A regional carrier flies urgent parcels (laboratory samples, medicines, small spares) between hospitals, depots and island landings that have no runway. It runs and repairs its own aircraft, and a grounded machine costs it more than a spare part does. It needs an unmanned fixed-wing aircraft that takes off and lands vertically on a small pad, then cruises on its wing. No fuel may be kept at the pads.

The cargo is two of the carrier's own cartons. Ground staff must load them without dismantling anything, and must be able to isolate the propulsion from outside before they reach in. Between bases the aircraft travels in a van. Worn drives and actuators must be replaceable with hand tools, without cutting into the airframe.

It should be a middle-priced machine. The maker builds light aircraft and drones, with metal, wood, plastics and composites work in house or at regular suppliers, and buys in electronics and propulsion.

| Need | Target or limit |
|---|---|
| Volume | 100 a year |
| Payload | 6 kg: two cartons of 130 × 195 × 122 mm |
| Take-off mass, loaded | 40 kg at most |
| Assembled span, length, height | 4.0, 2.8, 0.9 m at most |
| Longest piece in the van, propellers off | 1.7 m |
| Cruise speed | 25 to 30 m/s |
| Cruise time, besides 2 min of hovering | 15 min, a fifth of the charge left |
| Vertical thrust | 1.8 times loaded weight |
| Flight load | 3.8 g |
| Touchdown | 1 m/s |
| Weather | rain, −10 to 40 °C |

## Design

**What the flight asks for**

I start with mass. My budget is 25.8 kg empty, so 31.8 kg with cargo. The structure I have in mind may come out heavier, nearer 28.7 kg empty, so I size the drives for 35 kg, or 343 N.

No fuel may be kept at the pads, so every drive is electric. Hovering is what empties the battery. At 35 kg, hover draws about 116 A at 44.4 V. A 25 Ah battery with a fifth held back gives 20 Ah, or 10 minutes in all. The brief wants 17, so the lift rotors must stop once the wing carries. Tilting rotors would save idle motors, but they add loaded pivots and actuators that the operator must maintain. I take four fixed lift rotors and one pusher, and accept the weight and drag of the lift motors in cruise.

The wing has about 1.18 m². At 25 m/s it needs a lift coefficient of 343 / (0.5 × 1.225 × 625 × 1.18) = 0.76, which leaves room before the stall. Span is 3,600 mm.

**Placing five propellers**

Two booms under the wing, 650 mm either side of the centre, carry the rotors and run on to the tail. The 711 mm lift propellers sit 515 mm ahead of the wing's leading edge and 745 mm behind it. That leaves 160 mm ahead of the wing and about 40 mm behind it in plan. The 533 mm pusher turns between the booms, with its tips 78 mm off the ground. That sets the height of the landing gear.

The rotors' centre lies 115 mm behind the leading edge, so the centre of gravity must stay near there with or without cargo. Cargo in the nose would be easy to load, but 6 kg at the battery's place would shift the balance by 6 × 587 / 35 = 101 mm. So the two 2.7 kg packs go in the nose, and the cartons lie end to end, mostly under the wing, centred 94 mm behind the leading edge. They drop through the front hatch behind the packs, slide aft between guides and are strapped against a frame. Four quarter-turn studs with coin slots hold the hatch.

**Shells that a repair budget can bear**

Carbon laminate would be lightest and stiffest. At 100 aircraft a year it means hours of lay-up for every shell, and the operator pays for that again with each spare. I choose polycarbonate: vacuum-formed where it curves both ways, cut flat and bent hot where it curves one way. It needs open shapes with draft, split into halves, and it needs help with stiffness.

The boom shows how much. A plain polycarbonate tube of 29 mm radius and 1.2 mm wall has EI near 2.1 × 10⁸ N mm². A front rotor's 175 N peak, 585 mm ahead of the first wing bolts, would lift it 56 mm. So two 1.5 mm strips of 7075 aluminium run inside each boom, 38 mm apart and 37.3 mm high, and these alone cut that to about 13 mm. Bonded 0.6 mm channels close them into a box over much of the length and reduce it further. At the lightening hole nearest the wing, 93 N m on 617 mm³ makes about 150 MPa in the strips.

Polycarbonate creeps under a bolt, so aluminium inserts pass through the shells at the lift motors and where boom meets wing, and those screws clamp only metal.

In the wing, 0.8 mm skins lie on plywood ribs and spruce stringers, which cut the skins into narrow strips that resist buckling. Bending goes through 7075 tubes: a 34 × 2 mm inner spar, a 32 × 1 mm outer spar, and ground joiners that slide inside them. At 3.8 g the root sees about 600 N at 0.79 m, or 474 N m. The centre joiner, 29.6 mm outside and 25 mm inside, has 1,250 mm³, so it works at about 380 MPa against a yield near 500. Two 10 mm pins at each root, 210 mm apart, stop the wing from twisting when one rotor pulls alone.

Frames, floors and most ribs are laser-cut plywood, which needs no tooling. Pieces with lugs and double curves, such as the cowl, top cover and stabiliser ends, are sintered nylon.

**Landing**

Two 7075 bows, 6 mm thick, act as springs. I estimate their four legs at about 33 N/mm together. At 1 m/s, 35 kg brings 17.5 J, and the weight adds to it. The aircraft stops in about 44 mm at 1,500 N, or 375 N a leg if all four share it evenly. With 252 mm of lever, the net 39 mm width at the bolt holes sees about 400 MPa. A 3 mm aluminium beam spreads the front bow's load to the fuselage sides.

**Drives and controls**

Each lift rotor hovers on 86 N, 2.7 N m and 3,800 rpm. The motors are rated at 3.2 N m and peak at 5.5, where a rotor gives 175 N. The pusher uses the same motor and needs 2.4 N m at 30 m/s against 2.6 rated, so one spare motor serves all five places. No propeller is geared.

At 35 m/s, full 25° throw asks 0.9 N m of each aileron servo, 0.45 of each of the two elevator servos and 0.2 of a rudder servo. Their continuous ratings are 1.0, 0.8 and 0.8 N m. Horn and servo arm are equally long, so each surface turns as its servo does. The elevator grows more with heat than the stabiliser, so its outer hinge slots are 8 mm wide where the inner ones are 6.

**Wiring, assembly and access**

The packs feed a 200 A fuse and then a removable plug on the right flank, which cuts the supply to every motor. AWG4 cable carries the 116 A of hover. AWG10 takes 29 A to each lift controller, and AWG8 takes the pusher's 40 A. The lift controllers sit in the booms near their motors, which keeps the three phase leads short. Tail servo leads run through the tail tubes.

The fuselage is built up in its lower shell and bonded shut, and the boards, batteries and most sensors go in through openings. The boards lie under a gasketed top cover. Boom controllers come out downward, lift motors unscrew through key holes below, and servos sit behind taped covers. Hinge wires draw out to free a surface, an aileron's once the outer wing is off and the elevator's once a tail boom is off. For the van, the cables are unplugged; then one M5 screw frees each outer wing and one each inner wing. Four M5 bolts free a boom, and one M4 screw frees each tail boom.

**Check against the brief**

- Payload and cartons: met. The hatch leaves 148 mm between its ledges for a 130 mm carton.
- Take-off mass: met on the budget at 31.8 kg, and still met at the heavier estimate of 34.7 kg. To be weighed.
- Size: met at 3.60 × 2.49 × 0.78 m, with the propellers parked along the booms.
- Van: met. The longest piece is a boom, 1.47 m.
- Cruise speed: met on motor torque by calculation, with 1.9 N m at 25 m/s and 2.4 at 30 m/s against 2.6 rated. At 30 m/s that leaves only about 8% in hand, on an estimated drag. To be flown, with drag and motor heat measured; a motor that runs too hot needs more cooling air or a larger size.
- Cruise time: two minutes of hover take 3.9 Ah, two transitions 1.7 and the reserve 5. The other 14.4 Ah at 40 A give 21 minutes. To be tested, also at −10 °C, where the packs give less: the 15 minutes asked need 19.5 Ah in all.
- Thrust: 4 × 175 / 343 = 2.04 times the weight at 35 kg. Met on the rotors' peak thrust, for about 2 s at a time.
- Flight load of 3.8 g: the wing root holds by calculation. To be proof-loaded.
- Touchdown: to be drop-tested. The bows have only about a fifth in hand, and that with an even load. The centre of gravity lies nearer the rear bow, and a tilted landing loads fewer legs. The worst leg has to be worked out before release, and the bows made wider or thicker if it would yield.
- Isolation and repair: met for isolation and the drives, missed for servos. A servo unscrews through its window, but its lead is glued along its way, so a new one must be spliced on. Before release, each servo needs a plug in its lead, within reach of its window. Where each pair of plugs lies, and how much loose lead lets it out of the window, has still to be worked out: ahead of an elevator servo only 23 mm are free before the spar. A torn skin is still a bonding job or a new panel.
- Rain and temperature: missed for rain, as the packs stand, and both still to be tested. The hatch has an open 1 mm seam, so I let water in and drain it through three 4 mm holes in the belly. But the packs and their plugs lie under that hatch, ahead of the fuse, where water could short them and start a fire. Packs and plugs must themselves keep water out before release, because staff also open the hatch in the rain and cooling air enters through the belly below them. That takes a sealed pair of plugs that carries the 116 A of hover and fits the bay, and a closed pack that still sheds its heat; both have to be worked out with the packs' supplier. The model still lacks both this sealing and the plugs in the servo leads.
- Volume: every process suits 100 a year. Price is not costed.

Two vibration risks remain. I estimate the boom's twisting frequency at 95 Hz. That is 1.5 times hover speed, but close to the 90 Hz of peak rotor speed. The pusher stands on four 90 mm posts, and I expect its critical speeds between 3,500 and 4,200 rpm, to be passed quickly on run-up. The boom needs stiffer channels or a lower peak speed to part those two frequencies, and the posts need bracing if the run-up shakes them. Both need a ground test before the first flight.

design.py (build123d, millimetres) builds the pieces and their assembly, and ends with product, the parts list, where each made piece names the folder of its shop programs. Its other words: bodies: what moves as one, the first standing still; joins: how the copies of a body hold; joints: a tree, each at 0 in the pose drawn; loops: pins that close a linkage; order: each copy with the way it comes from, and how far; show: about six seconds of the product at work; carries: the load of its use; yearly: how many are made in a year; spec: the ratings, loads, sizes and flows of such a product; drives: what moves each axis; tools: tool points with their payload; balances: it walks, flies, swims or balances; harnesses: wires and cables with their ends, holds and runs, cut to length. Part 1 of 4:

FILE: design.py
"""Twin-boom VTOL logistics drone: four lift rotors, a pusher, two ailerons, an elevator and two rudders.

x runs toward the left wing tip, y aft from the wing's leading edge, z up from the floor.
"""
import math
from functools import cache

from build123d import *


# ================================================================ outer shape
POD_WALL, BOOM_WALL, TAIL_WALL, SKIN, FLAP_SKIN = 1.2, 1.2, 1.0, 0.8, 0.6
BOND, RIM_BOND = 0.1, 0.149  # epoxy lines: on a face, and between the rims of two halves
DRAFT, EDGE_R = 3, 2  # of the pod's sides; at the formed edge of a flat
SIDES = LEFT, RIGHT = 1, -1
UP, DOWN = 1, -1

# Pod rows: y, half width, height above and depth below the parting, corner radius as a share of those,
# slope at the edge of the crown and of the belly
POD_Z, POD_HALF, POD_TOP, POD_BELLY, POD_END = 345, 140, 116, 106, 470
POD_SECTION = (POD_HALF, POD_TOP, POD_BELLY, 0.46, 4, 0)
NOSE_Y, NOSE_LENGTH, NOSE_TIP = -530, 236, 3  # a half ellipsoid whose corners fill out toward the rear
COWL_END = 578
COWL_ROWS = [(POD_END, *POD_SECTION), (500, 132, 108, 94, 0.5, 6, 3), (540, 100, 84, 76, 0.66, 12, 10),
             (COWL_END, 60, 59, 59, 0.95, 20, 20)]
SADDLE_HALF, SADDLE_DRAFT, SADDLE_R = 120, 1.2, 3.5
# y, height above the parting, and the blend at that corner
SADDLE_LINE = [(-150, 98, 0), (-74, 98, 230), (14, 157, 130), (106, 187, 310), (333, 152, 860), (450, 96, 0)]

WING_Z, INCIDENCE = 486, 2.4
ROOT_X, JOINT_X, TIP_X, HALF_SPAN = SADDLE_HALF + 1, 800, 1700, 1800
ROOT_CHORD, JOINT_CHORD, TIP_CHORD = 370, 342, 288
EDGE = 1.0  # half the thickness of a trailing edge
FLAT_FROM = 0.2  # share of the chord at which the flat underside begins
# Tip rows: x, leading edge, trailing edge, rise of each, share of the full thickness
TIP_ROWS = [(TIP_X, 0, TIP_CHORD, 0, 0, 1), (1726, 0, 286, 0, 5, 1), (1752, 0, 246, 0, 11, 0.98),
            (1775, 8, 194, 0, 11, 0.95), (1792, 28, 143, 1, 8, 0.9), (HALF_SPAN, 56, 104, 3, 6, 0.7)]

BOOM_X, BOOM_Z, BOOM_R, BOOM_END = 650, 443, 29, 865
FRONT_Y, REAR_Y = -515, 745  # rotor axes
SEAT, WING_SEAT = 22, 27.4  # motor seats and the wing's underside above the boom's axis
# Turned outlines: y, radius, and the blend at that corner
BOOM_LINE = [(-604, 0, 5), (-552, 34.5, 70), (-470, 34.5, 300), (-390, BOOM_R, 0), (620, BOOM_R, 0), (700, 33.5, 300),
             (800, 33.5, 300), (BOOM_END, 30.5, 0)]
SEAT_CUTS = [[(-620, SEAT), (-466, SEAT), (-435, 50), (-620, 50)],
             [(612, 50), (698, SEAT), (798, SEAT), (845, 50)]]  # side views of the flats
PLINTH_Y, PLINTH_LENGTH, PLINTH_WIDTH = 175, 290, 42  # the boom's flat under the wing

DROOP, SEAM_GAP = 4, 0.3  # the tail booms fall from the seam
TAIL_R = 19
TAIL_LINE = [(-3, 30.5, 0), (240, 25, 0), (372, TAIL_R, 0), (589, TAIL_R, 14), (598, 0, 20)]
FIN_ROOT, FIN_TIP = (0, 345, 226), (372, 541, 188)  # height above the tail boom's axis, leading edge, chord
VENTRAL_ROOT, VENTRAL_TIP = (0, 340, 230), (-150, 508, 127)
TAIL_THICK, FIN_BEVEL = 0.11, 25  # the fins' tips are bevelled for draft
STAB_Y, STAB_Z, STAB_CHORD = 1230, 413, 220

# ---------------------------------------------------------------- hatches and landing gear
HATCH_Y, HATCH_SIZE, HATCH_LAP = -348, (168, 474), 10  # middle and size of the opening, width of its ledge
COVER_Y, COVER_SIZE, COVER_LAP = 236, (154, 298), 8
HATCH_R, COVER_R, LID_GAP, LEDGE_LAP = 3, 12, 1, 12
LATCH_X, LATCH_YS, LATCH_D = 64, (-515, -135), 12  # flush quarter-turn fasteners
LATCHES = [(s * LATCH_X, y) for y in LATCH_YS for s in SIDES]
LATCH_GRIP, RECEPTACLE_T = 2.7, 2
STRINGER = (12, LATCH_YS[1] - LATCH_YS[0] - 24, 10)
LEDGE_RIB = (3, 14)
COVER_PITCH = 108
COVER_SCREWS = [(s * 66, COVER_Y + k * COVER_PITCH) for k in (-1, 0, 1) for s in SIDES]
LEDGE_T, COVER_RIB, COVER_BOSS, COVER_LUG = 1.5, (2, 7.5), 8, (17, 9, 6)  # under the cover
GASKET_T, GASKET_SEAT = 2, POD_WALL + 1.4  # the cover's bosses stop on the lugs with the foam squeezed by 30%
BOW_YS = (-300, 420)
BOW_T, BOW_WIDTH, FOOT_WIDTH = 6, 50, 27
BOW_FLAT, BOW_R, BOW_SLOPE = 48, 150, 58
FOOT_R, FOOT_TURN, FOOT_TIP, TOE_R = 6 * BOW_T, 78, 8, 4  # the hard alloy takes no tighter foot
BOW_BOLTS = [(x, y) for x in (-32, 32) for y in (-13, 13)]  # M5

# ---------------------------------------------------------------- inside the fuselage
THIN_PLY, PLY, THICK_PLY = 3, 4, 6
PILOT = 2  # for 3 mm screws in wood
T_NUTS = {3: (4.2, 8), 5: (6.5, 15)}  # barrel, flange
INSIDE = POD_WALL + BOND
KEEL_Z = INSIDE - POD_BELLY
NOSE_FRAME_Y, BAY_FRAME_Y, SPAR_FRAME_Y, REAR_FRAME_Y, FIREWALL_Y = -606, -260, 22, 292, POD_END - THICK_PLY / 2
LANE, LANE_R = 152, 8  # the parcels' way through the bay frame
BEAM_T, BEAM_TOP = 3, -35
BEAM_Y = BAY_FRAME_Y - (PLY + BEAM_T) / 2
KEEL_WAY, KEEL_WAY_Z = 7, KEEL_Z + 12  # for the pitot's lead
RAIL_X, RAIL_SECTION, RAIL_SPAN = 52, (12, 20), (-528, POD_END - THICK_PLY)
RAIL_NOTCH = RAIL_SECTION[1] / 2  # rails and frames are halved where they cross
FLOOR_Z = KEEL_Z + RAIL_SECTION[1]
FLOOR_WIDTH = 204
FLOOR_HOLE, FLOOR_SINK = 3.2, 6
BATTERY_TRAY_SPAN, CARGO_FLOOR_SPAN = (NOSE_FRAME_Y + 3, BAY_FRAME_Y - 14), (BAY_FRAME_Y + 4, REAR_FRAME_Y - 4)
BATTERY_TRAY_SCREWS, CARGO_FLOOR_SCREWS = (-368, -290), (-240, -130, 272)  # along the rails
TRAY_TONGUE = (60, 8)  # of the battery tray, through the nose frame
SEAM_TAPE, SEAM_TAPE_X = (20, 1), POD_HALF - 2.25
CHEEK_X = 114.6  # middle of the plywood cheeks in the saddle
LEDGE_SECTION, SHELF_Z, SHELF_SPAN, SHELF_WIDTH = (24, 13), 50, (104, 392), 222
SIDE_SHELF_X, SIDE_SHELF_LENGTH, SIDE_WAY, SIDE_WAY_AT = 80, 116, (38, 28), (105, 64)  # for the main fuse and the backup pack
LEDGE_X = CHEEK_X + (THICK_PLY - LEDGE_SECTION[0]) / 2
DECK_Z = SHELF_Z + PLY
BATTERY, BATTERY_Y = (91, 206, 68), -482  # 6 cells, 25 Ah; here they balance the aircraft at 31% of the mean chord, empty or loaded
PACK_SOCKET, PACK_SOCKET_Z = (54, 25, 62), 4  # half of an SB175 plug pair
BACKUP, BACKUP_AT = (35, 76, 34), (104, -200)
PARCEL, GUIDE = (130, 195, 122), (6, 380, 12)  # two cartons of 3 kg, which drop in behind the packs
STRAP, STRAP_T, STRAP_NOTCH = 20, 1.5, (22, 2)
BATTERY_STRAPS = (-510, -420)
PARCEL_Y = REAR_FRAME_Y - PLY / 2 - STRAP_T - PARCEL[1]  # the strap draws both against the rear frame
PARCEL_YS, WELL_Y = [PARCEL_Y + s * PARCEL[1] / 2 for s in SIDES], -246
PITOT_Y, LIDAR_Y, ARMING_Y, ARMING_Z, ARMING_D, ARMING_PITCH = -440, 340, -70, -33, 30, 14
COOLING_HOLES = [(s * x, y) for x, y in ((35, -490), (74, 340)) for s in SIDES]  # in under the packs, out behind the boards
DRAIN_D, BILGE_DRAINS = 4, [(k * 74, SPAR_FRAME_Y - 12) for k in (-1, 0, 1)]  # between and beside the rails, for rain from the hatch's seam
BOARD_T, SPACER = 1.6, 6
BOARD_Z = DECK_Z + SPACER
POWER_BOARD, POWER_Y = (130, 96), 166  # both boards and their screws lie under the cover's opening
HUB_BOARD, HUB_Y = (130, 92), 264
BOARD_INSET = (10, 5)  # of the mounting holes
FUSE_AT, FUSE_PITCH, FUSE_EARS, FUSE_FOOT, STUD_Z = (94, -196), 51, 76, 7, 12
TERMINALS, TERMINAL_HOLE, TERMINAL_PIN = [(0, -37), (-34, -37)], 6.5, 1.5  # M6, pressed into the power board
TERMINAL_PINS = [(2.54 * (i - 2.5), 2.54 * (j - 2.5)) for i in range(6) for j in range(6) if {i, j} & {0, 5}]
AUTOPILOT, AUTOPILOT_AT, FOAM = (85, 44, 13), (-14, 340), 5
RADIO, RADIO_AT, LIDAR, LIDAR_SCREWS = (30, 54, 13), (50, 352), (30, 18), [(s * 23, 0) for s in SIDES]
GNSS_Y, NOSE_SHELF_Z, NOSE_SHELF_WIDTH, NOSE_TENON = -690, -3, 56, 40  # the compass lies 320 from the nearest drive cable
SHELF_HOLE_AT = (-36, 375)
FIREWALL_HOLE_AT, PUSHER_ESC_Z = (-81, -66), -68
SCOOP_WIDTH, SCOOP_DEPTH, SCOOP_R = 84, 24, 45  # at 30 m/s it rams 32 l/s past controller and motor, which warm it by 7 K

# ---------------------------------------------------------------- inside the wing
SPAR_AT = (100, 12)  # in the section
INNER_SPAR, OUTER_SPAR, OUTER_SPAR_END = (34, 2), (32, 1), 1550  # tubes: diameter, wall
CENTRE_JOINER, OUTER_JOINER, OUTER_REACH = (30, 2.5), (30, 2), 300
JOINER_PLAY, JOINER_LEAD, JOINER_FLOAT = 0.4, 1, 4  # ground off the diameter for the drawn bores; chamfer; room at each end
CENTRE_REACH = JOINT_X - OUTER_REACH - JOINER_FLOAT
ROOT_PINS, JOINT_PIN, PIN_D = [(55, 10), (265, 7)], (215, 9), 10
PIN_LENGTH, PIN_COLLAR_D, COLLAR = 29, 14, 2
BUSH_D, BUSH_COLLAR_D, BUSH_BORE, BUSH_LENGTH = 14, 18, 10.1, THICK_PLY
CABLE_Y, JOINT_CABLE_Y, CABLE_Z, CABLE_WAY, JOINT_WAY = 160, 151, 11, (64, 24), (34, 22)
ROOT_WAY_AT, ROOT_WAY = (CABLE_Y, 15), 28
HARDPOINT, HARDPOINT_YS, TENON = (40, 24, 14), (70, 255), (24, 8)
BOOM_BOLT_X = 9
BOOM_PLY = 9  # boom ribs and root doubler pass the rotors' yawing couple through the spar
DOUBLER_END = ROOT_X + THICK_PLY + BOOM_PLY
BOOM_RIB = (HARDPOINT[0] + BOOM_PLY) / 2
INNER_RIBS = {"Root rib": (ROOT_X + THICK_PLY / 2, THICK_PLY),
              "Inner rib A": (256, THIN_PLY), "Inner rib B": (378, THIN_PLY), "Inner rib C": (500, THIN_PLY),
              "Boom rib A": (BOOM_X - BOOM_RIB, BOOM_PLY), "Boom rib B": (BOOM_X + BOOM_RIB, BOOM_PLY),
              "Joint rib": (JOINT_X - THICK_PLY / 2, THICK_PLY)}  # station, thickness
OUTER_RIBS = {"Outer root rib": (JOINT_X + THICK_PLY / 2, THICK_PLY), "Outer rib A": (945, THIN_PLY),
              "Outer rib B": (1090, THIN_PLY), "Outer rib C": (1385, THIN_PLY), "Outer rib D": (1540, THIN_PLY)}
REAR_SPAR_Y, TIP_SPIGOT = 284, 10
LOCK_Y, LOCK_PLATE, LOCK_PAD = 188, (66, 18, 5), (32, 26)
LOCK_X = THICK_PLY + LOCK_PAD[0] / 2  # each lock screw's pad butts on its panel's end rib
ROOT_LOCK_AT, TONGUE_HEAD = (DOUBLER_END + LOCK_PAD[0] / 2, 207), (6, 30)
RIB_TENON, RIB_TENON_Z = 6, 6  # in the rear web, which so spaces and clocks the ribs
WING_STRINGER, INNER_SHARES, OUTER_SHARES = (4, 6), (0.11, 0.22, 0.35, 0.49, 0.63), (0.12, 0.25, 0.4, 0.55)
INNER_LINES, OUTER_LINES = ([(way, share) for way in (DOWN, UP) for share in shares] for shares in (INNER_SHARES, OUTER_SHARES))
LOCK_LINE, SERVO_LINE = (DOWN, INNER_SHARES[3]), (DOWN, OUTER_SHARES[3])  # these give way to the lock pads and the servo's window
# Length, and for each copy its inboard station, skin and share of the chord
WING_STRINGERS = {"Inner stringer": (484, [(DOUBLER_END + 0.5, *line) for line in INNER_LINES]),
                  "Joint stringer": (114, [(BOOM_X + BOOM_RIB + BOOM_PLY / 2 + 0.5, *line) for line in INNER_LINES if line != LOCK_LINE]),
                  "Outer stringer": (883, [(JOINT_X + THICK_PLY + 0.5, *line) for line in OUTER_LINES if line != SERVO_LINE]),
                  "Servo stringer": (352, [(x, *SERVO_LINE) for x in (840, 1298)])}
NOSE_LAP = 0.035  # share of the chord over which a strip backs the leading edge's seam
FEED_SOCKET, SIGNAL_SOCKET, AILERON_SOCKET, BOOM_SOCKET_Z = (21, 10, 20), (17, 8, 20), (10, 8, 16), 22
BOOM_SOCKETS = {"rear": (-17, FEED_SOCKET), "signals": (0, SIGNAL_SOCKET), "front": (17, FEED_SOCKET)}  # the feeds cross, for slack

# ---------------------------------------------------------------- booms and tail, inside
STRIP_T, STRIP_HEIGHT, STRIP_SPAN, STRIP_PITCH = 1.5, 37.3, (FRONT_Y - 22, BOOM_END - 2), 27.5
CHANNEL, BRACKET_LENGTH = (38, 30, 3), 44
BRACKET_SCREWS = [(-17.5, -20), (17.5, -20)]  # M3, in each leg
BRACKETS = [(y, SEAT - BOOM_WALL) for y in (FRONT_Y, REAR_Y)] + [(y, WING_SEAT - BOOM_WALL) for y in HARDPOINT_YS]
ESC, ESC_YS, ESC_Z, ESC_PITCH, ESC_FINS = (36, 84, 14), (-330, 560), -20, (14, 74), 60
ESC_WINDOW, CAP_GAP, CAP_GRIP, CROSSBAR = (38, 146), 0.5, 5, (CHANNEL[0], 8, 6)  # a controller comes out downward with its plugs
BOX_T, BOX_FLANGE, BOX_WIDTH = 0.6, 8, CHANNEL[0] - 2 * BOND
BOX_CHANNELS = {"Front upper channel": (UP, -492, 47), "Rear upper channel": (UP, 278, 690), "Front lower channel": (DOWN, -255, 47),
                "Rear lower channel": (DOWN, 278, 485), "Short lower channel": (DOWN, -492, -405)}  # side, from, to
SHORT_CHANNEL_Y = 635  # its second copy
SEAT_INSERT, PLINTH_INSERT, INSERT_R = (34, 34, 1.5), (30, 16, 2), 4  # in windows of the shells: motor and boom screws clamp only metal
BOOM_WAY, TAIL_PLUG_Y = (56, 26), REAR_Y + 45  # the leads' way from the wing; where those of the tail plug in
SOCKET, SOCKET_LENGTH, SOCKET_BORE, SOCKET_SCREWS = 36, 48, 25.1, [(y, z) for y in (-15, 15) for z in (-11, 11)]
SOCKET_Y = -3 - SOCKET_LENGTH / 2
TAIL_TUBE, TAIL_TUBE_SPAN, TAIL_TUBE_HOLE = (25, 1), (SOCKET_Y - SOCKET_LENGTH / 2, 425), 4.2
GROMMET_BORE, GROMMET_LENGTH = 20, 10
TAIL_FORMER_YS, TAIL_BLOCK_SPAN = (6, 200), (374, 515)
STAB_SCREW_YS, STAB_PIN_Y, STAB_CABLE_Y = (384, 482), 408, 452  # the two screws go in from the outer side
STAB_SCREW_SEAT, FIN_TENON = 14, (145, 12)
STAB_HALF, STAB_PLUG, STAB_TUBE, STAB_TUBE_Y, STAB_RIB_XS = 620, 20, (18, 0.8), 42, (90, 270, 440)
STAB_LAP, FIN_NOSE = 0.06, 6  # backing of the leading edges: share of the chord; depth
FIN_DRAIN = (sum(VENTRAL_TIP[1:]) - 20, VENTRAL_TIP[0] + 5)  # in each ventral fin's inner flank, for rain from the rudder's bay

MOTOR_D, MOTOR_H, MOTOR_PCD, HUB_PCD, LEAD_R = 88, 48, 32, 23, 33
LEAD_SLOT, MOTOR_PLATE_T, MOTOR_THREAD, HUB_THREAD = (24, 11), 3, 8, 9.5
BEARING, BEARING_ZS = (12, 24, 6), (2, 30)  # 6901
LIFT_PROP, PUSHER_PROP, HUB_H, CLAMP_T = (711, 234), (533, 356), 14, 3  # 28 x 9.2 and 21 x 14 inch
STANDOFF, STANDOFF_BORE, STANDOFF_SQUARE, PUSHER_PLATE_T = (12, 90), 6, 70, 4
COWL_SCREWS, COWL_FLANGE = [(s * 100, z) for z in (-35, 30) for s in SIDES], 2.5

# ---------------------------------------------------------------- control surfaces
THROW, COVE, SPAR_GAP = 25, 6, 13  # degrees each way; the skin's edge and the spar ahead of the hinge
WIRE_D, HINGE_EYE, HINGE_SLOT, HINGE_T, HORN_T, HORN_WIDTH = 3, 3.1, 6, 2, 3, 8
PUSHROD, BALL_WIDTH, LINK_LENGTH, ROD_INSET = 80, 7, 20, 10
FLAP_EDGE, SLOT_BACK, HINGE_TENON = 0.8, 5.5, 6
# chord behind the hinge, nose radius, half span, hinge stations
AILERON = (70, 10.6, 446, (-360, 0, 360))
ELEVATOR = (58, 7.6, 629, (-520, -175, 175, 520))
ELEVATOR_FLOAT = 1  # more end play each way at its outer hinges, as it grows with heat more than the stabiliser
FLOATING_HINGES = {s * ELEVATOR[3][-1]: s * ELEVATOR_FLOAT for s in SIDES}
MITRE = {AILERON: 0, ELEVATOR: 10}  # off each end of the trailing edge, so that the raised elevator passes the rudders
RUDDER_CHORD, RUDDER_R, RUDDER_HORN_Z, RUDDER_HINGES, RUDDER_FOOT = 58, 7.5, 120, (-215, 0, 70), 23
AILERON_Z, AILERON_POSE = 7, {LEFT: -5, RIGHT: 0}
# Servos: length, width, depth under the lugs, output from the end, hole pitch along, holes across, arm, height over the hinge
WING_SERVO = (40, 20, 27, 10, 48, (-5, 5), 28, 2)  # standard size
TAIL_SERVO = (35.5, 15, 22, 8, 43, (0,), 23, 0)
HORN_FOOT = {WING_SERVO: 34, TAIL_SERVO: 22}  # bonded length
SERVO_TOP, SERVO_LUG, SERVO_RIB_T = 13, 2.5, 3  # from the rib to the arm
SERVO_WINDOW, SERVO_LAP, ARM_SLOT = (96, 66), 6, (7, 32)

AILERON_SWEEP = math.degrees(math.atan2(JOINT_CHORD - TIP_CHORD, TIP_X - JOINT_X))
AILERON_DROOP = math.degrees(math.atan2(AILERON_Z, AILERON[0]))
RUDDER_SWEEP = math.degrees(math.atan2(sum(FIN_TIP[1:]) - sum(FIN_ROOT[1:]), FIN_TIP[0]))

POD = Pos(0, 0, POD_Z)
WING = Pos(0, 0, WING_Z) * Rot(-INCIDENCE, 0, 0)
BOOM = Pos(BOOM_X, 0, BOOM_Z)
TAIL = BOOM * Pos(0, BOOM_END, 0) * Rot(-DROOP, 0, 0)
STAB = Pos(0, STAB_Y, STAB_Z)


def sin(degrees):
    return math.sin(math.radians(degrees))


def cos(degrees):
    return math.cos(math.radians(degrees))


def tan(degrees):
    return math.tan(math.radians(degrees))


def between(x, x0, x1, a, b):
    return a + (b - a) * (x - x0) / (x1 - x0)


def chord(x):
    if x <= JOINT_X:
        return between(x, ROOT_X, JOINT_X, ROOT_CHORD, JOINT_CHORD)
    return between(x, JOINT_X, TIP_X, JOINT_CHORD, TIP_CHORD)


def underside(x):
    """Height of the wing's flat underside above the floor."""
    return WING_Z - chord(x) * sin(INCIDENCE) - EDGE


def box(x0, x1, y0, y1, z0, z1):
    corner = (min(x0, x1), min(y0, y1), min(z0, z1))
    return Solid.make_box(abs(x1 - x0), abs(y1 - y0), abs(z1 - z0), Plane(corner))


def rod(d, start, way, length):
    return Solid.make_cylinder(d / 2, length, Plane(start, z_dir=way))


def arcs(points):
    """Arcs through each three points in turn; a line where they lie straight."""
    points = [Vector(p) for p in points]
    return [Edge.make_line(a, b) if (m - a).cross((b - a).normalized()).length < 1e-4 else Edge.make_three_point_arc(a, m, b)
            for a, m, b in zip(points[::2], points[1::2], points[2::2])]


def lines(*points):
    return [Edge.make_line(a, b) for a, b in zip(points, points[1:])]


def across(wire, half):
    """A side view drawn out to both sides."""
    return Solid.extrude(Pos(-half, 0, 0) * Face(wire), (2 * half, 0, 0))


def station(y):
    """The plane across the aircraft at y: x as it is, and y up."""
    return Plane.XZ.offset(-y)


def hoop(y, half, up, down, share, crown, belly, wall=0.0):
    """A section of the pod: drafted sides, round corners, a crowned top."""
    edges = []
    for way, high, slope in ((UP, up, crown), (DOWN, down, belly)):
        r = high * share - wall
        reach = half - wall - r / cos(DRAFT)
        cz = (high - wall - r - reach * tan(slope / 2)) / (1 - tan(DRAFT) * tan(slope / 2))
        cx = reach - cz * tan(DRAFT)
        corner = [Vector(cx + r * cos(a), y, way * (cz + r * sin(a))) for a in (DRAFT, 45, 90 - slope)]
        side = [Vector(half - wall, y, 0), (Vector(half - wall, y, 0) + corner[0]) / 2, *corner]
        edges += arcs([*side, (0, y, way * (high - wall)), *((-p.X, p.Y, p.Z) for p in side[::-1])])
    return Wire(edges)


def nose_hoop(angle, wall):
    """The nose's section, by the angle round its ellipse from the tip."""
    full, size = sin(angle) ** 5, sin(angle) ** 1.05
    share, crown, belly = (between(full, 0, 1, a, b) for a, b in zip((0.95, 14, 10), POD_SECTION[3:]))
    return hoop(NOSE_Y - (NOSE_LENGTH - wall) * cos(angle), *(v * size for v in POD_SECTION[:3]), share, crown, belly,
                wall * size * (1 + 0.6 * cos(angle) ** 2))


@cache
def saddle_side(wall=0.0):
    with BuildSketch(Plane.YZ) as side:
        Polygon((SADDLE_LINE[0][0], 60), (SADDLE_LINE[-1][0], 60), *(p[:2] for p in SADDLE_LINE[::-1]), align=None)
        for y, z, blend in SADDLE_LINE[1:-1]:
            fillet(side.vertices().sort_by_distance((y, z, 0))[0], blend)
        if wall:
            offset(amount=-wall)
    return side.sketch.face()


@cache
def saddle_body(wall):
    """The flat-topped hump that carries the wings."""
    hump = Solid.extrude(Pos(-POD_HALF, 0, 0) * saddle_side(wall), (2 * POD_HALF, 0, 0))
    front = [(s * (SADDLE_HALF - wall - (z - WING_Z + POD_Z) * tan(SADDLE_DRAFT)), -200, z)
             for s, z in ((1, 50), (1, 200), (-1, 200), (-1, 50))]
    saddle = (hump & Solid.extrude(Face(Wire.make_polygon(front)), (0, 700, 0))).solid()
    return saddle.fillet(SADDLE_R - wall, [e for e in saddle.edges() if e.center().Z > 90 and abs(e.center().X) > 100])


@cache
def pod_body(wall=0.0, past=0):
    """The fuselage, or the room inside its wall; past: how far it runs on behind the firewall."""
    nose = Solid.make_loft([nose_hoop(between(k, 0, 9, NOSE_TIP, 90), wall) for k in range(10)])
    barrel = Solid.extrude(Face(hoop(NOSE_Y, *POD_SECTION, wall)), (0, POD_END + past - NOSE_Y, 0))
    return barrel.fuse(saddle_body(wall)).fuse(nose, tol=1e-3).solid()


def cowl_body(wall=0.0):
    return Solid.make_loft([hoop(*row, wall * (1 + k / 10)) for k, row in enumerate(COWL_ROWS)])


def turned(line, wall, past):
    """A body of revolution about y, or its room: it ends in a ball where its radius is 0, and is open elsewhere."""
    points = [Vector(r, y) for y, r, _ in line]
    ways = [(b - a).normalized() for a, b in zip(points, points[1:])]
    inward = [Vector(-w.Y, w.X) for w in ways]
    runs = []
    for k, (y, r, blend) in enumerate(line):
        before, after, out = inward[max(k - 1, 0)], inward[min(k, len(ways) - 1)], 1 if k else -1
        if r == 0:
            centre = Vector(0, y - out * blend / abs(before.Y))
            normals = [before, (before - Vector(0, out)).normalized(), Vector(0, -out)][::out]
        else:
            centre = points[k] + (before + after) * ((blend or wall) / (1 + before.dot(after)))
            normals = [before, (before + after).normalized(), after]
        if blend:
            runs.append([centre - n * (blend - wall) for n in normals])
        else:
            runs.append([centre + ways[min(k, len(ways) - 1)] * (out * past * (k in (0, len(ways))))])
    path = [[Vector(0, runs[0][0].Y)]] * bool(line[0][1]) + runs + [[Vector(0, runs[-1][-1].Y)]] * bool(line[-1][1])
    edges = [e for run, after in zip(path, path[1:] + path[:1]) for e in arcs(run) + lines(run[-1], after[0])]
    return Solid.revolve(Face(Wire(edges)), 360, Axis.Y)


@cache
def boom_body(wall=0.0, past=0):
    """A boom with its two motor seats and the plinth under the wing, or its room."""
    with BuildPart() as plinth:
        with BuildSketch(Plane.XY.offset(WING_SEAT - wall)), Locations((0, PLINTH_Y)):
            SlotOverall(PLINTH_LENGTH - 2 * wall, PLINTH_WIDTH - 2 * wall, rotation=90)
        extrude(amount=16, dir=(0, 0, -1), taper=-12)
        fillet(plinth.edges().group_by(Axis.Z)[-1], EDGE_R - wall)
    flats = [*SEAT_CUTS, [(-100, 50), (10, WING_SEAT - 0.3), (360, WING_SEAT - 0.3), (480, 50)]]
    flats = [Wire.make_polygon([(0, *p) for p in f]) for f in flats]
    flats = [across(f.offset_2d(wall, Kind.INTERSECTION) if wall else f, 60) for f in flats]
    return turned(BOOM_LINE, wall, past).cut(*flats).fuse(plinth.part).solid()


def naca(u):
    return 5 * (0.2969 * math.sqrt(u) - 0.126 * u - 0.3516 * u ** 2 + 0.2843 * u ** 3 - 0.1036 * u ** 4)


def nose_blend(u):
    return math.sqrt(1 - max(1 - u / FLAT_FROM, 0) ** 3)


def wing_top(u):
    return 0.122 * naca(u) + 0.27 * u * (1 - u) * (1 - 0.6 * u)


def wing_bottom(u):
    return tan(INCIDENCE) * (1 - u) * nose_blend(u)


def tail_side(u):
    return TAIL_THICK * naca(u)


WING_FOIL, TAIL_FOIL = (wing_top, wing_bottom), (tail_side, tail_side)
FOIL_STATIONS = {wing_top: [(k / 52) ** 1.9 for k in range(53)], tail_side: [(k / 32) ** 2 for k in range(33)],
                 wing_bottom: [FLAT_FROM * (k / 20) ** 2 for k in range(21)] + [0.6, 1]}


def flank_point(shape, length, wall, share):
    """A point (along, height) on one side of an aerofoil, one wall inside it, and the way aft there."""
    if share == 0:
        return Vector(wall, 0), Vector(0, 1)
    before, point = (Vector(u * length, shape(u) * length + EDGE * nose_blend(u)) for u in (share - 1e-6, share))
    way = (point - before).normalized()
    return point + Vector(way.Y, -way.X) * wall, way


def foil(x, length, wall=0.0, shapes=WING_FOIL, lead=0):
    """An aerofoil's section at x, nose toward -y."""
    flanks = [[flank_point(shape, length, wall, min(u, 1 - wall / length))[0] for u in FOIL_STATIONS[shape]] for shape in shapes]
    upper, lower = ([(x, lead + p.X, way * p.Y) for p in flank] for way, flank in zip((UP, DOWN), flanks))
    return Wire(arcs(upper) + lines(upper[-1], lower[-1]) + arcs(lower[::-1]))


@cache
def wing_body(x0, x1, wall=0.0, past=0):
    """A wing panel, or the room inside its skin."""
    root, tip = (foil(x, between(x, x0, x1, chord(x0), chord(x1)), wall) for x in (x0 - past, x1 + past))
    sides = [Face(Wire.make_polygon([a @ 0, a @ 1, b @ 1, b @ 0])) if a.length > TIP_CHORD / 2 else Face.make_surface_from_curves(a, b)
             for a, b in zip(root.edges(), tip.edges())]
    return Solid(Shell([Face(root), *sides, Face(tip)]))


def tip_body(wall=0.0):
    """The rounded, upturned wing tip, or its room."""
    sections = []
    for x, lead, back, *rise, thick in TIP_ROWS:
        upper, lower = ([(x + between(x, TIP_X, HALF_SPAN, 1.5, -2.5) * wall, lead + y, between(y, 0, back - lead, *rise) + way * z)
                         for y, z in tip_flank(shape, back - lead, wall, thick)] for way, shape in zip((UP, DOWN), WING_FOIL))
        sections.append(Wire([*(Edge.make_spline(p, parameters=list(range(len(p)))) for p in (upper, lower)),
                              *lines(upper[-1], lower[-1])]))
    return Solid.make_loft(sections)


def tip_flank(shape, length, wall, thick):
    shares = [(k / 10) ** 2 for k in range(11)]
    return [(1.5 * wall + u * (length - 10 * wall), thick * shape(u) * (length - 4 * wall) + (EDGE - 0.9 * wall) * nose_blend(u)) for u in shares]


@cache
def stab_body(half, wall=0.0):
    return Solid.extrude(Face(foil(-half, STAB_CHORD, wall, TAIL_FOIL)), (2 * half, 0, 0))


@cache
def fin_body(root, tip, wall=0.0):
    """An upper or a ventral fin in the tail boom's frame, or its room."""
    way, ridge = math.copysign(1, tip[0]), abs(tip[0]) - wall / cos(FIN_BEVEL)
    sections = [foil(h, between(h, 0, tip[0], root[2], tip[2]) - wall / 6, wall, TAIL_FOIL, between(h, 0, tip[0], root[1], tip[1]) + wall / 3)
                for h in (6 * way, tip[0] + way)]
    roof = Wire.make_polygon([(x, 0, way * (ridge - abs(x) * tan(FIN_BEVEL))) for x in (-FAR, 0, FAR)])
    fin = Solid.make_loft([Rot(0, -90, 0) * s for s in sections], ruled=True)
    return (fin & Solid.extrude(Face(roof), (0, sum(tip[1:]) - 2 - wall, 0))).solid()


@cache
def tail_body(wall=0.0, past=0):
    """A tail boom with both its fins, or its room."""
    boom = Rot(0, -90, 0) * turned(TAIL_LINE, wall, past)
    return boom.fuse(fin_body(FIN_ROOT, FIN_TIP, wall), fin_body(VENTRAL_ROOT, VENTRAL_TIP, wall)).solid()


# Hinge frames: x along the hinge from the horn, y aft, the linkage toward -z
AILERON_X = (JOINT_X + TIP_X) / 2
AILERON_HINGE = Pos(AILERON_X, chord(AILERON_X) - AILERON[0], AILERON_Z) * Rot(0, 0, -AILERON_SWEEP) * Pos(-2, 0, 0)
ELEVATOR_AXIS = Pos(0, STAB_CHORD - ELEVATOR[0], 0)
ELEVATOR_HINGE = ELEVATOR_AXIS * Pos(ELEVATOR[3][0], 0, 0)
RUDDER_HINGE = Plane((0, sum(FIN_ROOT[1:]) - RUDDER_CHORD + RUDDER_HORN_Z * tan(RUDDER_SWEEP), RUDDER_HORN_Z),
                     x_dir=(0, -sin(RUDDER_SWEEP), -cos(RUDDER_SWEEP)), z_dir=(1, 0, 0)).location
HINGE_SPAR = station(-SPAR_GAP - THIN_PLY / 2).location
SERVO_RIB = Plane.YZ.offset(-SERVO_TOP - SERVO_RIB_T / 2).location
ARMING = Pos(-POD_HALF - ARMING_Z * tan(DRAFT), ARMING_Y, ARMING_Z) * Rot(0, -90 - DRAFT, 0)
FLIP = Rot(180, 0, 0)
ON_FLOOR, HANGING = (Align.CENTER, Align.CENTER, Align.MIN), (Align.CENTER, Align.CENTER, Align.MAX)
FAR = 2000


def half(way):
    """All that lies on one side of a shell's parting."""
    return box(-FAR, FAR, -FAR, FAR, way * RIM_BOND / 2, way * FAR)


def sheet(thickness):
    """Flat pieces lie about their middle plane."""
    return Plane.XY.offset(-thickness / 2)


def slice_of(solid, place, lean=0.0):
    """A solid's section, laid flat; lean: how far off the place it is taken."""
    plane = Plane(place).offset(lean)
    return plane.to_local_coords((solid & Face.make_rect(2 * FAR, 2 * FAR, plane)).faces()[0])


def window(place, size, radius, low, high, grow=0.0):
    """A prism with round corners that stands on a place."""
    with BuildPart() as prism:
        with BuildSketch(Plane(place).offset(low)):
            RectangleRounded(size[0] + 2 * grow, size[1] + 2 * grow, max(radius + grow, 3))
        extrude(amount=high - low)
    return prism.part


def hatch_window(grow):
    return window(Pos(0, HATCH_Y), HATCH_SIZE, HATCH_R, 80, 200, grow)


def cover_window(grow):
    return window(Pos(0, COVER_Y), COVER_SIZE, COVER_R, 80, 200, grow)


def servo_window(hinge, size, radius, grow=0.0):
    return window(hinge * Pos(HORN_T / 2, -PUSHROD), size, radius, -40, 0, grow)


def cove(hinge):
    """All behind the edge of a fixed skin."""
    return hinge * box(-FAR, FAR, -COVE, 300, -50, 50)


def horn_notch(hinge):
    return window(hinge * Pos(HORN_T / 2, 0), (ARM_SLOT[0], 2 * SPAR_GAP - 1), 3, -40, 0)


def on_crown(x, y):
    """A place on the pod's crowned top, z outward."""
    radius = hoop(y, *POD_SECTION).edges().sort_by(Axis.Z)[-1].radius
    return Pos(0, y, POD_TOP - radius) * Rot(0, math.degrees(x / radius), 0) * Pos(0, 0, radius)


def on_saddle(x, y):
    """A place on the saddle's top, z outward."""
    edge = next(e for e in saddle_side().edges() if e.center().Z > 90 and ((e @ 0).Y - y) * ((e @ 1).Y - y) <= 0)
    point = edge.closest_points(Edge.make_line((0, y, 0), (0, y, FAR)))[0]
    way = edge.tangent_at(point)
    return Pos(x, y, point.Z) * Rot(math.degrees(math.atan(way.Z / way.Y)), 0, 0)


def under_wing(x, y, z=0.0):
    """A place on the wing's flat underside, in the aircraft's frame."""
    return Pos(x, y, underside(x) + z)


def in_wing(place):
    return WING.inverse() * place


def at_root(y, z):
    """A point of the wing's section as the pod has it."""
    return tuple((POD.inverse() * WING * Pos(0, y, z)).position)[1:]


def circle_of_four(diameter):
    return [(diameter / 2 * cos(a), diameter / 2 * sin(a)) for a in (45, 135, 225, 315)]


def board_holes(size):
    return [(sx * (size[0] / 2 - BOARD_INSET[0]), sy * (size[1] / 2 - BOARD_INSET[1])) for sx in SIDES for sy in SIDES]


MOTOR_HOLES, HUB_HOLES = circle_of_four(MOTOR_PCD), circle_of_four(HUB_PCD)
ESC_HOLES = [(sx * ESC_PITCH[0] / 2, sy * ESC_PITCH[1] / 2) for sy in SIDES for sx in SIDES]
CROSSBARS = [(y + s * ESC_PITCH[1] / 2, ESC_Z + ESC[2] + CROSSBAR[2] / 2) for y in ESC_YS for s in SIDES]
FIREWALL_NUTS = [*COWL_SCREWS, *((y, PUSHER_ESC_Z + x) for x, y in ESC_HOLES)]
STANDOFFS = circle_of_four(STANDOFF_SQUARE * math.sqrt(2))
ROOT_LOCK = under_wing(*ROOT_LOCK_AT, SKIN + 0.08 + THICK_PLY + LOCK_PLATE[2] / 2)
TONGUE_AT = tuple((POD.inverse() * ROOT_LOCK).position)[1:]
ROOT_HOLES = [(at_root(*SPAR_AT), INNER_SPAR[0]), (at_root(*ROOT_WAY_AT), ROOT_WAY + 2),
              *((at_root(*p), PIN_D) for p in ROOT_PINS), (TONGUE_AT, LOCK_PLATE[1] + 1)]
BELLY_HOLES = [*(((x, bow + y), 5.5) for bow in BOW_YS for x, y in BOW_BOLTS), ((0, PITOT_Y), 16.5), ((0, LIDAR_Y), LIDAR[0] + 0.5),
               *(((x, LIDAR_Y + y), 3.4) for x, y in LIDAR_SCREWS), *((p, 24) for p in COOLING_HOLES),
               *((p, DRAIN_D) for p in BILGE_DRAINS)]


# ================================================================ fuselage
@cache
def pod_shell():
    return pod_body(0, -0.2) - pod_body(POD_WALL, 5)


def make_lower_shell():
    with BuildPart() as shell:
        add(pod_shell() & half(DOWN))
        with BuildSketch():
            for at, d in BELLY_HOLES:
                with Locations(at):
                    Circle(d / 2)
        extrude(amount=-POD_BELLY - 1, mode=Mode.SUBTRACT)
        with Locations(ARMING):
            Cylinder(ARMING_D / 2 + 0.25, 10, mode=Mode.SUBTRACT)
    return shell.part


def make_upper_shell():
    with BuildPart() as shell:
        add(pod_shell() & half(UP))
        add([hatch_window(0), cover_window(0)], mode=Mode.SUBTRACT)
        with BuildSketch(Plane.YZ):
            for at, d in ROOT_HOLES:
                with Locations(at):
                    Circle(d / 2 + 0.25)
        extrude(amount=POD_HALF, both=True, mode=Mode.SUBTRACT)
    return shell.part


def make_hatch():
    with BuildPart() as hatch:
        with Locations((0, HATCH_Y, POD_TOP)):
            Box(*(size - 2 * LID_GAP for size in HATCH_SIZE), 40)
        add(pod_shell(), mode=Mode.INTERSECT)
        with Locations([on_crown(*p) for p in LATCHES]):
            Cylinder(LATCH_D / 2 + 0.1, 10, mode=Mode.SUBTRACT)
    return hatch.part


def make_hatch_ledge():
    """The hatch lies on it at both sides and behind."""
    with BuildPart() as ledge:
        add(pod_body(INSIDE, 5) & (hatch_window(LEDGE_LAP) & box(-FAR, FAR, NOSE_Y + 1, FAR, 0, FAR)))
        add(pod_body(INSIDE + POD_WALL, 10), mode=Mode.SUBTRACT)
        add(hatch_window(-HATCH_LAP), mode=Mode.SUBTRACT)
    return ledge.part


def make_hatch_front_ledge():
    """Carries the ledge on round the hatch's front, where the nose curves both ways; a rib under it bears a leaning hand."""
    front = box(-FAR, FAR, -FAR, NOSE_Y + 1 - BOND, 0, FAR)
    with BuildPart() as ledge:
        add(pod_body(INSIDE, 5) & (hatch_window(LEDGE_LAP) & front))
        add(pod_body(INSIDE + LEDGE_T, 10), mode=Mode.SUBTRACT)
        add(((hatch_window(LEDGE_RIB[0]) - hatch_window(0)) & front & pod_body(INSIDE + LEDGE_T / 2, 5)) - Pos(0, 0, -LEDGE_RIB[1]) * pod_body(INSIDE, 5))
        add(hatch_window(-HATCH_LAP), mode=Mode.SUBTRACT)
    return ledge.part


# Station and depth under the crown: two keep the hatch from bowing in the airstream, two stiffen its ledge
STRINGERS = [(s * x, depth + BOND) for x, depth in ((LATCH_X, POD_WALL), (HATCH_SIZE[0] / 2 - HATCH_LAP + STRINGER[0] / 2, INSIDE + POD_WALL))
             for s in SIDES]


def make_stringer():
    with BuildPart() as stringer:
        Box(*STRINGER)
    return stringer.part


def cover_layer(top, bottom, outer, inner=None):
    """What lies between two depths under the saddle's top, from one outline round the cover's opening in to another."""
    layer = Solid.extrude(Pos(-POD_HALF, 0, 0) * (saddle_side(top) - saddle_side(bottom)).face(), (2 * POD_HALF, 0, 0))
    return layer & (cover_window(outer) if inner is None else cover_window(outer) - cover_window(inner))


def make_cover():
    """A rib through its six bosses presses the rim on the gasket all round."""
    rib = COVER_SCREWS[0][0] - COVER_SIZE[0] / 2
    with BuildPart() as cover:
        add(cover_layer(0, POD_WALL, -LID_GAP))
        add(cover_layer(POD_WALL / 2, COVER_RIB[1], rib + COVER_RIB[0] / 2, rib - COVER_RIB[0] / 2))
        with Locations([on_saddle(*p) * Pos(0, 0, -COVER_BOSS) for p in COVER_SCREWS]):
            Cylinder(2.8, COVER_BOSS - POD_WALL / 2, align=ON_FLOOR)
            Cylinder(1.7, 3 * COVER_BOSS, mode=Mode.SUBTRACT)
    return cover.part


def make_cover_gasket():
    """Cut square to its sheet; its ends butt at the rear, where water runs away from the opening."""
    width, length = COVER_SIZE
    ends = [on_saddle(0, COVER_Y + s * length / 2) * Pos(0, -s * length) for s in SIDES]
    outer, inner = ([window(end, (width, 2 * length), COVER_R, -200, 200, grow) for end in ends] for grow in (-LID_GAP - 0.5, 0.5 - COVER_LAP))
    with BuildPart() as gasket:
        add(cover_layer(GASKET_SEAT - GASKET_T, GASKET_SEAT, 0) & outer[0] & outer[1])
        add([inner[0] & inner[1], box(-BOND, BOND, COVER_Y, FAR, 0, FAR)], mode=Mode.SUBTRACT)
    return gasket.part


def make_cover_ledge():
    """A frame that is bonded under the opening: flange, rebate for the gasket, stiffening wall, and a lug for each screw."""
    with BuildPart() as ledge:
        add(cover_layer(INSIDE, INSIDE + LEDGE_T, LEDGE_LAP, 1))
        add(cover_layer(GASKET_SEAT, GASKET_SEAT + LEDGE_T, 1.5, -COVER_LAP))
        add(cover_layer(INSIDE + 0.5, COVER_BOSS + 3, 0.5 + LEDGE_T, 0.5))
        for x, y in COVER_SCREWS:
            with Locations(on_saddle(x, y) * Pos(0, 0, -COVER_BOSS)):
                with Locations((math.copysign(4, x), 0)):
                    Box(*COVER_LUG, align=HANGING)
                Cylinder(2, COVER_LUG[2], align=HANGING, mode=Mode.SUBTRACT)  # M3 insert
    return ledge.part


def make_nose_frame():
    with BuildPart() as frame:
        with BuildSketch(sheet(PLY)):
            add(slice_of(pod_body(INSIDE, 5), station(NOSE_FRAME_Y).location, PLY / 2))
            with Locations((0, 47)):
                RectangleRounded(164, 74, 30, mode=Mode.SUBTRACT)  # a hand reaches the satellite receiver and its switch
            with Locations((0, -42)), GridLocations(96, 0, 2, 1):
                RectangleRounded(80, 50, 24, mode=Mode.SUBTRACT)
            with Locations((0, NOSE_SHELF_Z)):
                Rectangle(NOSE_TENON + 2 * BOND, PLY + 2 * BOND, mode=Mode.SUBTRACT)
            with Locations((0, FLOOR_Z + PLY / 2)):
                Rectangle(TRAY_TONGUE[0] + 1, PLY + 0.4, mode=Mode.SUBTRACT)
        extrude(amount=PLY)
    return frame.part


def make_nose_shelf():
    with BuildPart() as shelf:
        with BuildSketch(sheet(PLY)):
            add(slice_of(pod_body(INSIDE, 5), Pos(0, 0, NOSE_SHELF_Z), -PLY / 2))
            with Locations((0, NOSE_FRAME_Y - PLY / 2)):
                Rectangle(NOSE_SHELF_WIDTH, NOSE_LENGTH, align=(Align.CENTER, Align.MAX), mode=Mode.INTERSECT)
                Rectangle(NOSE_TENON, 2 * PLY)
        extrude(amount=PLY)
    return shelf.part


def frame_blank(y, lean):
    """A frame's outline, with its notches for the rails and the seam tapes, and the hole for the pitot's lead."""
    with BuildSketch() as blank:
        add(slice_of(pod_body(INSIDE, 5), station(y).location, lean))
        with Locations((RAIL_X, KEEL_Z), (-RAIL_X, KEEL_Z)):
            Rectangle(RAIL_SECTION[0] + 2 * BOND, 2 * RAIL_NOTCH, mode=Mode.SUBTRACT)
        with Locations((POD_HALF, 0), (-POD_HALF, 0)):
            Rectangle(6, SEAM_TAPE[0] + 1, mode=Mode.SUBTRACT)
        with Locations((0, KEEL_WAY_Z)):
            SlotOverall(KEEL_WAY + 3, KEEL_WAY, mode=Mode.SUBTRACT)
    return blank.sketch


def bay_blank():
    """Open at the top, for the parcels; its sill is level with the floors."""
    with BuildSketch() as blank:
        add(frame_blank(BAY_FRAME_Y, 0))
        with Locations((0, FLOOR_Z + PLY)):
            RectangleRounded(LANE, 2 * POD_TOP, LANE_R, align=(Align.CENTER, Align.MIN), mode=Mode.SUBTRACT)
        with Locations([(s * SIDE_WAY_AT[0], -62) for s in SIDES]):
            Circle(15, mode=Mode.SUBTRACT)
    return blank.sketch


def make_bay_frame():
    with BuildPart() as frame:
        with BuildSketch(sheet(PLY)):
            add(bay_blank())
            with Locations((0, POD_TOP)):
                Rectangle(HATCH_SIZE[0] + 2 * LEDGE_LAP + 2, 44, mode=Mode.SUBTRACT)
            with Locations([(s * SIDE_WAY_AT[0], 0) for s in SIDES]):
                SlotOverall(56, 26, rotation=90, mode=Mode.SUBTRACT)
                with Locations((0, SIDE_WAY_AT[1])):
                    RectangleRounded(*SIDE_WAY, 6, mode=Mode.SUBTRACT)
        extrude(amount=PLY)
    return frame.part


def make_gear_beam():
    """Faces the bay frame, and takes the front bow's load from the rails out to the pod's sides: 240 MPa in a 1 m/s landing."""
    with BuildPart() as beam:
        with BuildSketch(sheet(BEAM_T)):
            add(bay_blank())
            with Locations((0, BEAM_TOP)):
                Rectangle(FAR, FAR, align=(Align.CENTER, Align.MIN), mode=Mode.SUBTRACT)
        extrude(amount=BEAM_T)
    return beam.part


FUSE_NUTS = [(FUSE_AT[0], FUSE_AT[1] + s * FUSE_EARS / 2) for s in SIDES]


def make_side_shelf():
    """Beside the hatch: the right one carries the main fuse, the left one the backup pack."""
    width = POD_HALF - INSIDE - SHELF_Z * tan(DRAFT) - SIDE_SHELF_X
    with BuildPart() as shelf:
        with BuildSketch(sheet(PLY)):
            with Locations((SIDE_SHELF_X, BAY_FRAME_Y + PLY / 2)):
                Rectangle(width, SIDE_SHELF_LENGTH, align=Align.MIN)
            with Locations(FUSE_NUTS):
                Circle(T_NUTS[3][0] / 2, mode=Mode.SUBTRACT)
            with Locations(BACKUP_AT), GridLocations(BACKUP[0] + STRAP_T, 0, 2, 1):
                SlotCenterToCenter(STRAP + 1, 4, rotation=90, mode=Mode.SUBTRACT)
        extrude(amount=PLY)
    return shelf.part


def make_spar_frame():
    with BuildPart() as frame:
        with BuildSketch(sheet(PLY)):
            add(frame_blank(SPAR_FRAME_Y, PLY / 2))
            with Locations((0, FLOOR_Z)):
                RectangleRounded(FLOOR_WIDTH + 8, 175, 4, align=(Align.CENTER, Align.MIN), mode=Mode.SUBTRACT)
            with Locations((0, 124)):
                SlotOverall(170, 30, mode=Mode.SUBTRACT)
        extrude(amount=PLY)
    return frame.part

def make_rear_frame():
    with BuildPart() as frame:
        with BuildSketch(sheet(PLY)):
            add(frame_blank(REAR_FRAME_Y, -PLY / 2))
            with Locations((0, -22)), GridLocations(116, 0, 2, 1):
                RectangleRounded(96, 84, 24, mode=Mode.SUBTRACT)
            with Locations((0, SHELF_Z - LEDGE_SECTION[1] / 2)):
                Rectangle(2 * (CHEEK_X + BOND) + THICK_PLY, LEDGE_SECTION[1] + 2 * BOND, mode=Mode.SUBTRACT)
                Rectangle(2 * CHEEK_X - THICK_PLY - 0.2, 150, align=(Align.CENTER, Align.MIN), mode=Mode.SUBTRACT)
        extrude(amount=PLY)
    return frame.part


def make_firewall():
    with BuildPart() as wall:
        with BuildSketch(sheet(THICK_PLY)):
            add(slice_of(pod_body(INSIDE, 5), station(FIREWALL_Y).location))
            with Locations(STANDOFFS):
                Circle(T_NUTS[5][0] / 2, mode=Mode.SUBTRACT)
            with Locations(FIREWALL_NUTS):
                Circle(T_NUTS[3][0] / 2, mode=Mode.SUBTRACT)
            with Locations(FIREWALL_HOLE_AT):
                Circle(15, mode=Mode.SUBTRACT)
        extrude(amount=THICK_PLY)
    return wall.part


def make_cheek():
    """Takes a wing root's loads into the two frames under the saddle."""
    with BuildPart() as cheek:
        with BuildSketch(sheet(THICK_PLY)):
            add(slice_of(pod_body(INSIDE, 5), Plane.YZ.offset(CHEEK_X).location, THICK_PLY / 2))
            with Locations((SPAR_FRAME_Y + PLY / 2, SHELF_Z)):
                Rectangle(REAR_FRAME_Y - SPAR_FRAME_Y - PLY, 200, align=Align.MIN, mode=Mode.INTERSECT)
            for at, d in [*ROOT_HOLES[:2], *((at_root(*p), BUSH_D) for p in ROOT_PINS)]:
                with Locations(at):
                    Circle(d / 2 + BOND, mode=Mode.SUBTRACT)
            with Locations(TONGUE_AT):
                Rectangle(LOCK_PLATE[1] + 2 * BOND, LOCK_PLATE[2] + 2 * BOND, mode=Mode.SUBTRACT)
            with Locations((157, 88)), GridLocations(84, 0, 3, 1):
                SlotOverall(68, 42, mode=Mode.SUBTRACT)
        extrude(amount=THICK_PLY)
    return cheek.part


RAIL_NOTCHES = (BAY_FRAME_Y - BEAM_T, BAY_FRAME_Y, SPAR_FRAME_Y, REAR_FRAME_Y)


def make_rail():
    with BuildPart() as rail:
        with BuildSketch(station(RAIL_SPAN[1])):
            Rectangle(*RAIL_SECTION)
        extrude(amount=RAIL_SPAN[1] - RAIL_SPAN[0])
        with Locations([(0, y) for y in BATTERY_TRAY_SCREWS + CARGO_FLOOR_SCREWS]):
            Hole(PILOT / 2)
        with Locations([(0, y) for y in RAIL_NOTCHES]):
            Box(RAIL_SECTION[0], PLY + 2 * BOND, RAIL_NOTCH, align=ON_FLOOR, mode=Mode.SUBTRACT)
        with Locations([(0, y, RAIL_SECTION[1] / 2) for y in BATTERY_STRAPS]):
            Box(RAIL_SECTION[0], *STRAP_NOTCH, align=HANGING, mode=Mode.SUBTRACT)
    return rail.part


def make_shelf_ledge():
    with BuildPart() as ledge:
        with BuildSketch(station(RAIL_SPAN[1])):
            Rectangle(*LEDGE_SECTION)
        extrude(amount=RAIL_SPAN[1] - SPAR_FRAME_Y - PLY / 2)
    return ledge.part


def make_seam_tape():
    with BuildPart() as tape:
        with BuildSketch(sheet(SEAM_TAPE[1])):
            Rectangle(RAIL_SPAN[1] - RAIL_SPAN[0], SEAM_TAPE[0])
        extrude(amount=SEAM_TAPE[1])
    return tape.part


def floor_blank(span):
    with BuildSketch() as blank, Locations((0, sum(span) / 2)):
        RectangleRounded(FLOOR_WIDTH, span[1] - span[0], 8)
    return blank.sketch


def floor_screws(stations):
    return [(s * RAIL_X, y, PLY / 2) for y in stations for s in SIDES]


def make_battery_tray():
    with BuildPart() as tray:
        with BuildSketch(sheet(PLY)):
            add(floor_blank(BATTERY_TRAY_SPAN))
            with Locations((0, sum(BATTERY_TRAY_SPAN) / 2)), GridLocations(48, 48, 2, 6):
                Circle(19, mode=Mode.SUBTRACT)
            with Locations((0, BATTERY_TRAY_SPAN[0])):
                RectangleRounded(TRAY_TONGUE[0], 2 * TRAY_TONGUE[1], 2)
            with Locations([(s * (BATTERY[0] + STRAP_T / 2), y) for s in SIDES for y in BATTERY_STRAPS]):
                SlotCenterToCenter(STRAP + 1, 4, rotation=90, mode=Mode.SUBTRACT)
        extrude(amount=PLY)
        with Locations(floor_screws(BATTERY_TRAY_SCREWS)):
            CounterSinkHole(FLOOR_HOLE / 2, FLOOR_SINK / 2, counter_sink_angle=90)
    return tray.part


def make_cargo_floor():
    slot = PARCEL_Y - PARCEL[1] - STRAP_T / 2
    with BuildPart() as floor:
        with BuildSketch(sheet(PLY)):
            add(floor_blank(CARGO_FLOOR_SPAN))
            with Locations([(s * 24, slot + 48 * k) for s in SIDES for k in range(-2, 8) if k]):
                Circle(19, mode=Mode.SUBTRACT)
            with Locations((0, slot)):
                SlotCenterToCenter(STRAP + 1, 4, mode=Mode.SUBTRACT)
        extrude(amount=PLY)
        with Locations(floor_screws(CARGO_FLOOR_SCREWS)):
            CounterSinkHole(FLOOR_HOLE / 2, FLOOR_SINK / 2, counter_sink_angle=90)
    return floor.part


def make_cargo_guide():
    with BuildPart() as guide:
        Box(*GUIDE)
    return guide.part


SHELF_NUTS = [(x, middle + y) for size, middle in ((POWER_BOARD, POWER_Y), (HUB_BOARD, HUB_Y)) for x, y in board_holes(size)]


def make_avionics_tray():
    with BuildPart() as tray:
        with BuildSketch(sheet(PLY)):
            with Locations((0, sum(SHELF_SPAN) / 2)):
                RectangleRounded(SHELF_WIDTH, SHELF_SPAN[1] - SHELF_SPAN[0], 8)
            with Locations((0, POWER_Y), (0, HUB_Y)):
                RectangleRounded(104, 70, 20, mode=Mode.SUBTRACT)  # air under the boards
            with Locations(SHELF_HOLE_AT):
                Circle(10, mode=Mode.SUBTRACT)
            with Locations(SHELF_NUTS):
                Circle(T_NUTS[3][0] / 2, mode=Mode.SUBTRACT)
        extrude(amount=PLY)
    return tray.part


def make_gear_pad():
    with BuildPart() as pad:
        with BuildSketch(sheet(THICK_PLY)):
            RectangleRounded(2 * RAIL_X - RAIL_SECTION[0] - 2 * BOND, 2 * (BEAM_Y - BOW_YS[0] - BOND) - BEAM_T, 4)
            with Locations(BOW_BOLTS):
                Circle(T_NUTS[5][0] / 2, mode=Mode.SUBTRACT)
        extrude(amount=THICK_PLY)
    return pad.part


# The leg's straight part brings the foot's lowest point to the floor
BOW_LEG = (POD_Z - POD_BELLY - BOW_T - (BOW_R + FOOT_R + BOW_T) * (1 - cos(BOW_SLOPE))) / sin(BOW_SLOPE)


def make_landing_bow():
    knee = Pos(BOW_FLAT, 0, -BOW_R) * Rot(0, BOW_SLOPE, 0) * Pos(0, 0, BOW_R)
    ankle = knee * Pos(BOW_LEG, 0, 0)
    toe = ankle * Pos(0, 0, FOOT_R + BOW_T) * Rot(0, -FOOT_TURN, 0) * Pos(0, 0, -FOOT_R - BOW_T)
    upright = (Align.CENTER, Align.MIN)
    with BuildPart() as bow:
        Box(BOW_FLAT, BOW_WIDTH, BOW_T, align=(Align.MIN, *upright))
        with BuildSketch(Plane.YZ.offset(BOW_FLAT)):
            Rectangle(BOW_WIDTH, BOW_T, align=upright)
        revolve(axis=Axis((BOW_FLAT, 0, -BOW_R), (0, 1, 0)), revolution_arc=BOW_SLOPE)
        with BuildSketch(Plane(knee)):
            Polygon((0, -BOW_WIDTH / 2), (BOW_LEG, -FOOT_WIDTH / 2), (BOW_LEG, FOOT_WIDTH / 2), (0, BOW_WIDTH / 2), align=None)
        extrude(amount=BOW_T)
        with BuildSketch(Plane(ankle * Plane.YZ.location)):
            Rectangle(FOOT_WIDTH, BOW_T, align=upright)
        revolve(axis=Axis((ankle * Pos(0, 0, FOOT_R + BOW_T)).position, (0, -1, 0)), revolution_arc=FOOT_TURN)
        with BuildSketch(Plane(toe)) as tip:
            Rectangle(FOOT_TIP, FOOT_WIDTH, align=(Align.MIN, Align.CENTER))
            fillet(tip.vertices().group_by(Axis.X)[-1], TOE_R)
        extrude(amount=BOW_T)
        mirror(about=Plane.YZ)
        with Locations(BOW_BOLTS):
            Hole(2.75)
    return bow.part


def scoop_body(wall=0.0):
    """The chin scoop, open toward the front under the belly, or its room"""
    with BuildPart() as scoop:
        with BuildSketch(Plane.YZ), Locations((POD_END, SCOOP_R - POD_BELLY - SCOOP_DEPTH)):
            Circle(SCOOP_R - wall)
        extrude(amount=SCOOP_WIDTH / 2 - wall, both=True)
        fillet(scoop.edges().filter_by(GeomType.CIRCLE), 10 - wall)
        split(bisect_by=station(POD_END - wall), keep=Keep.BOTTOM)
    return scoop.part


def make_cowl():
    with BuildPart() as cowl:
        add([cowl_body(), scoop_body()])
        add([cowl_body(POD_WALL), scoop_body(POD_WALL)], mode=Mode.SUBTRACT)
        with BuildSketch(station(COWL_ROWS[0][0])):  # the flange that lies on the firewall
            add(station(0).to_local_coords(Face(hoop(0, *POD_SECTION, POD_WALL / 2))))
            add(station(0).to_local_coords(Face(hoop(0, *POD_SECTION, 7))), mode=Mode.SUBTRACT)
            with Locations([(math.copysign(POD_HALF - 26, x), z) for x, z in COWL_SCREWS]):
                RectangleRounded(42, 16, 3)
            with Locations(COWL_SCREWS):
                Circle(1.7, mode=Mode.SUBTRACT)
        extrude(amount=-COWL_FLANGE)
        with BuildSketch(station(POD_END + 10)), Locations(COWL_SCREWS):  # vents, which also pass the key
            SlotOverall(26, 11, rotation=90)
        extrude(amount=POD_END - COWL_END, mode=Mode.SUBTRACT)
    return cowl.part


def make_standoff():
    with BuildPart() as post:
        Cylinder(STANDOFF[0] / 2, STANDOFF[1], align=ON_FLOOR)
        chamfer(post.edges().filter_by(GeomType.CIRCLE), 0.5)
        Hole(STANDOFF_BORE / 2)
    return post.part


def make_pusher_plate():
    with BuildPart() as plate:
        with BuildSketch(sheet(PUSHER_PLATE_T)):
            RectangleRounded(STANDOFF_SQUARE + 18, STANDOFF_SQUARE + 18, 9)
            Circle(8, mode=Mode.SUBTRACT)
            with Locations(STANDOFFS):
                Circle(2.75, mode=Mode.SUBTRACT)
            with Locations(MOTOR_HOLES):
                Circle(2.25, mode=Mode.SUBTRACT)
            with PolarLocations(LEAD_R, 4):
                SlotOverall(*LEAD_SLOT, rotation=90, mode=Mode.SUBTRACT)
        extrude(amount=PUSHER_PLATE_T)
    return plate.part
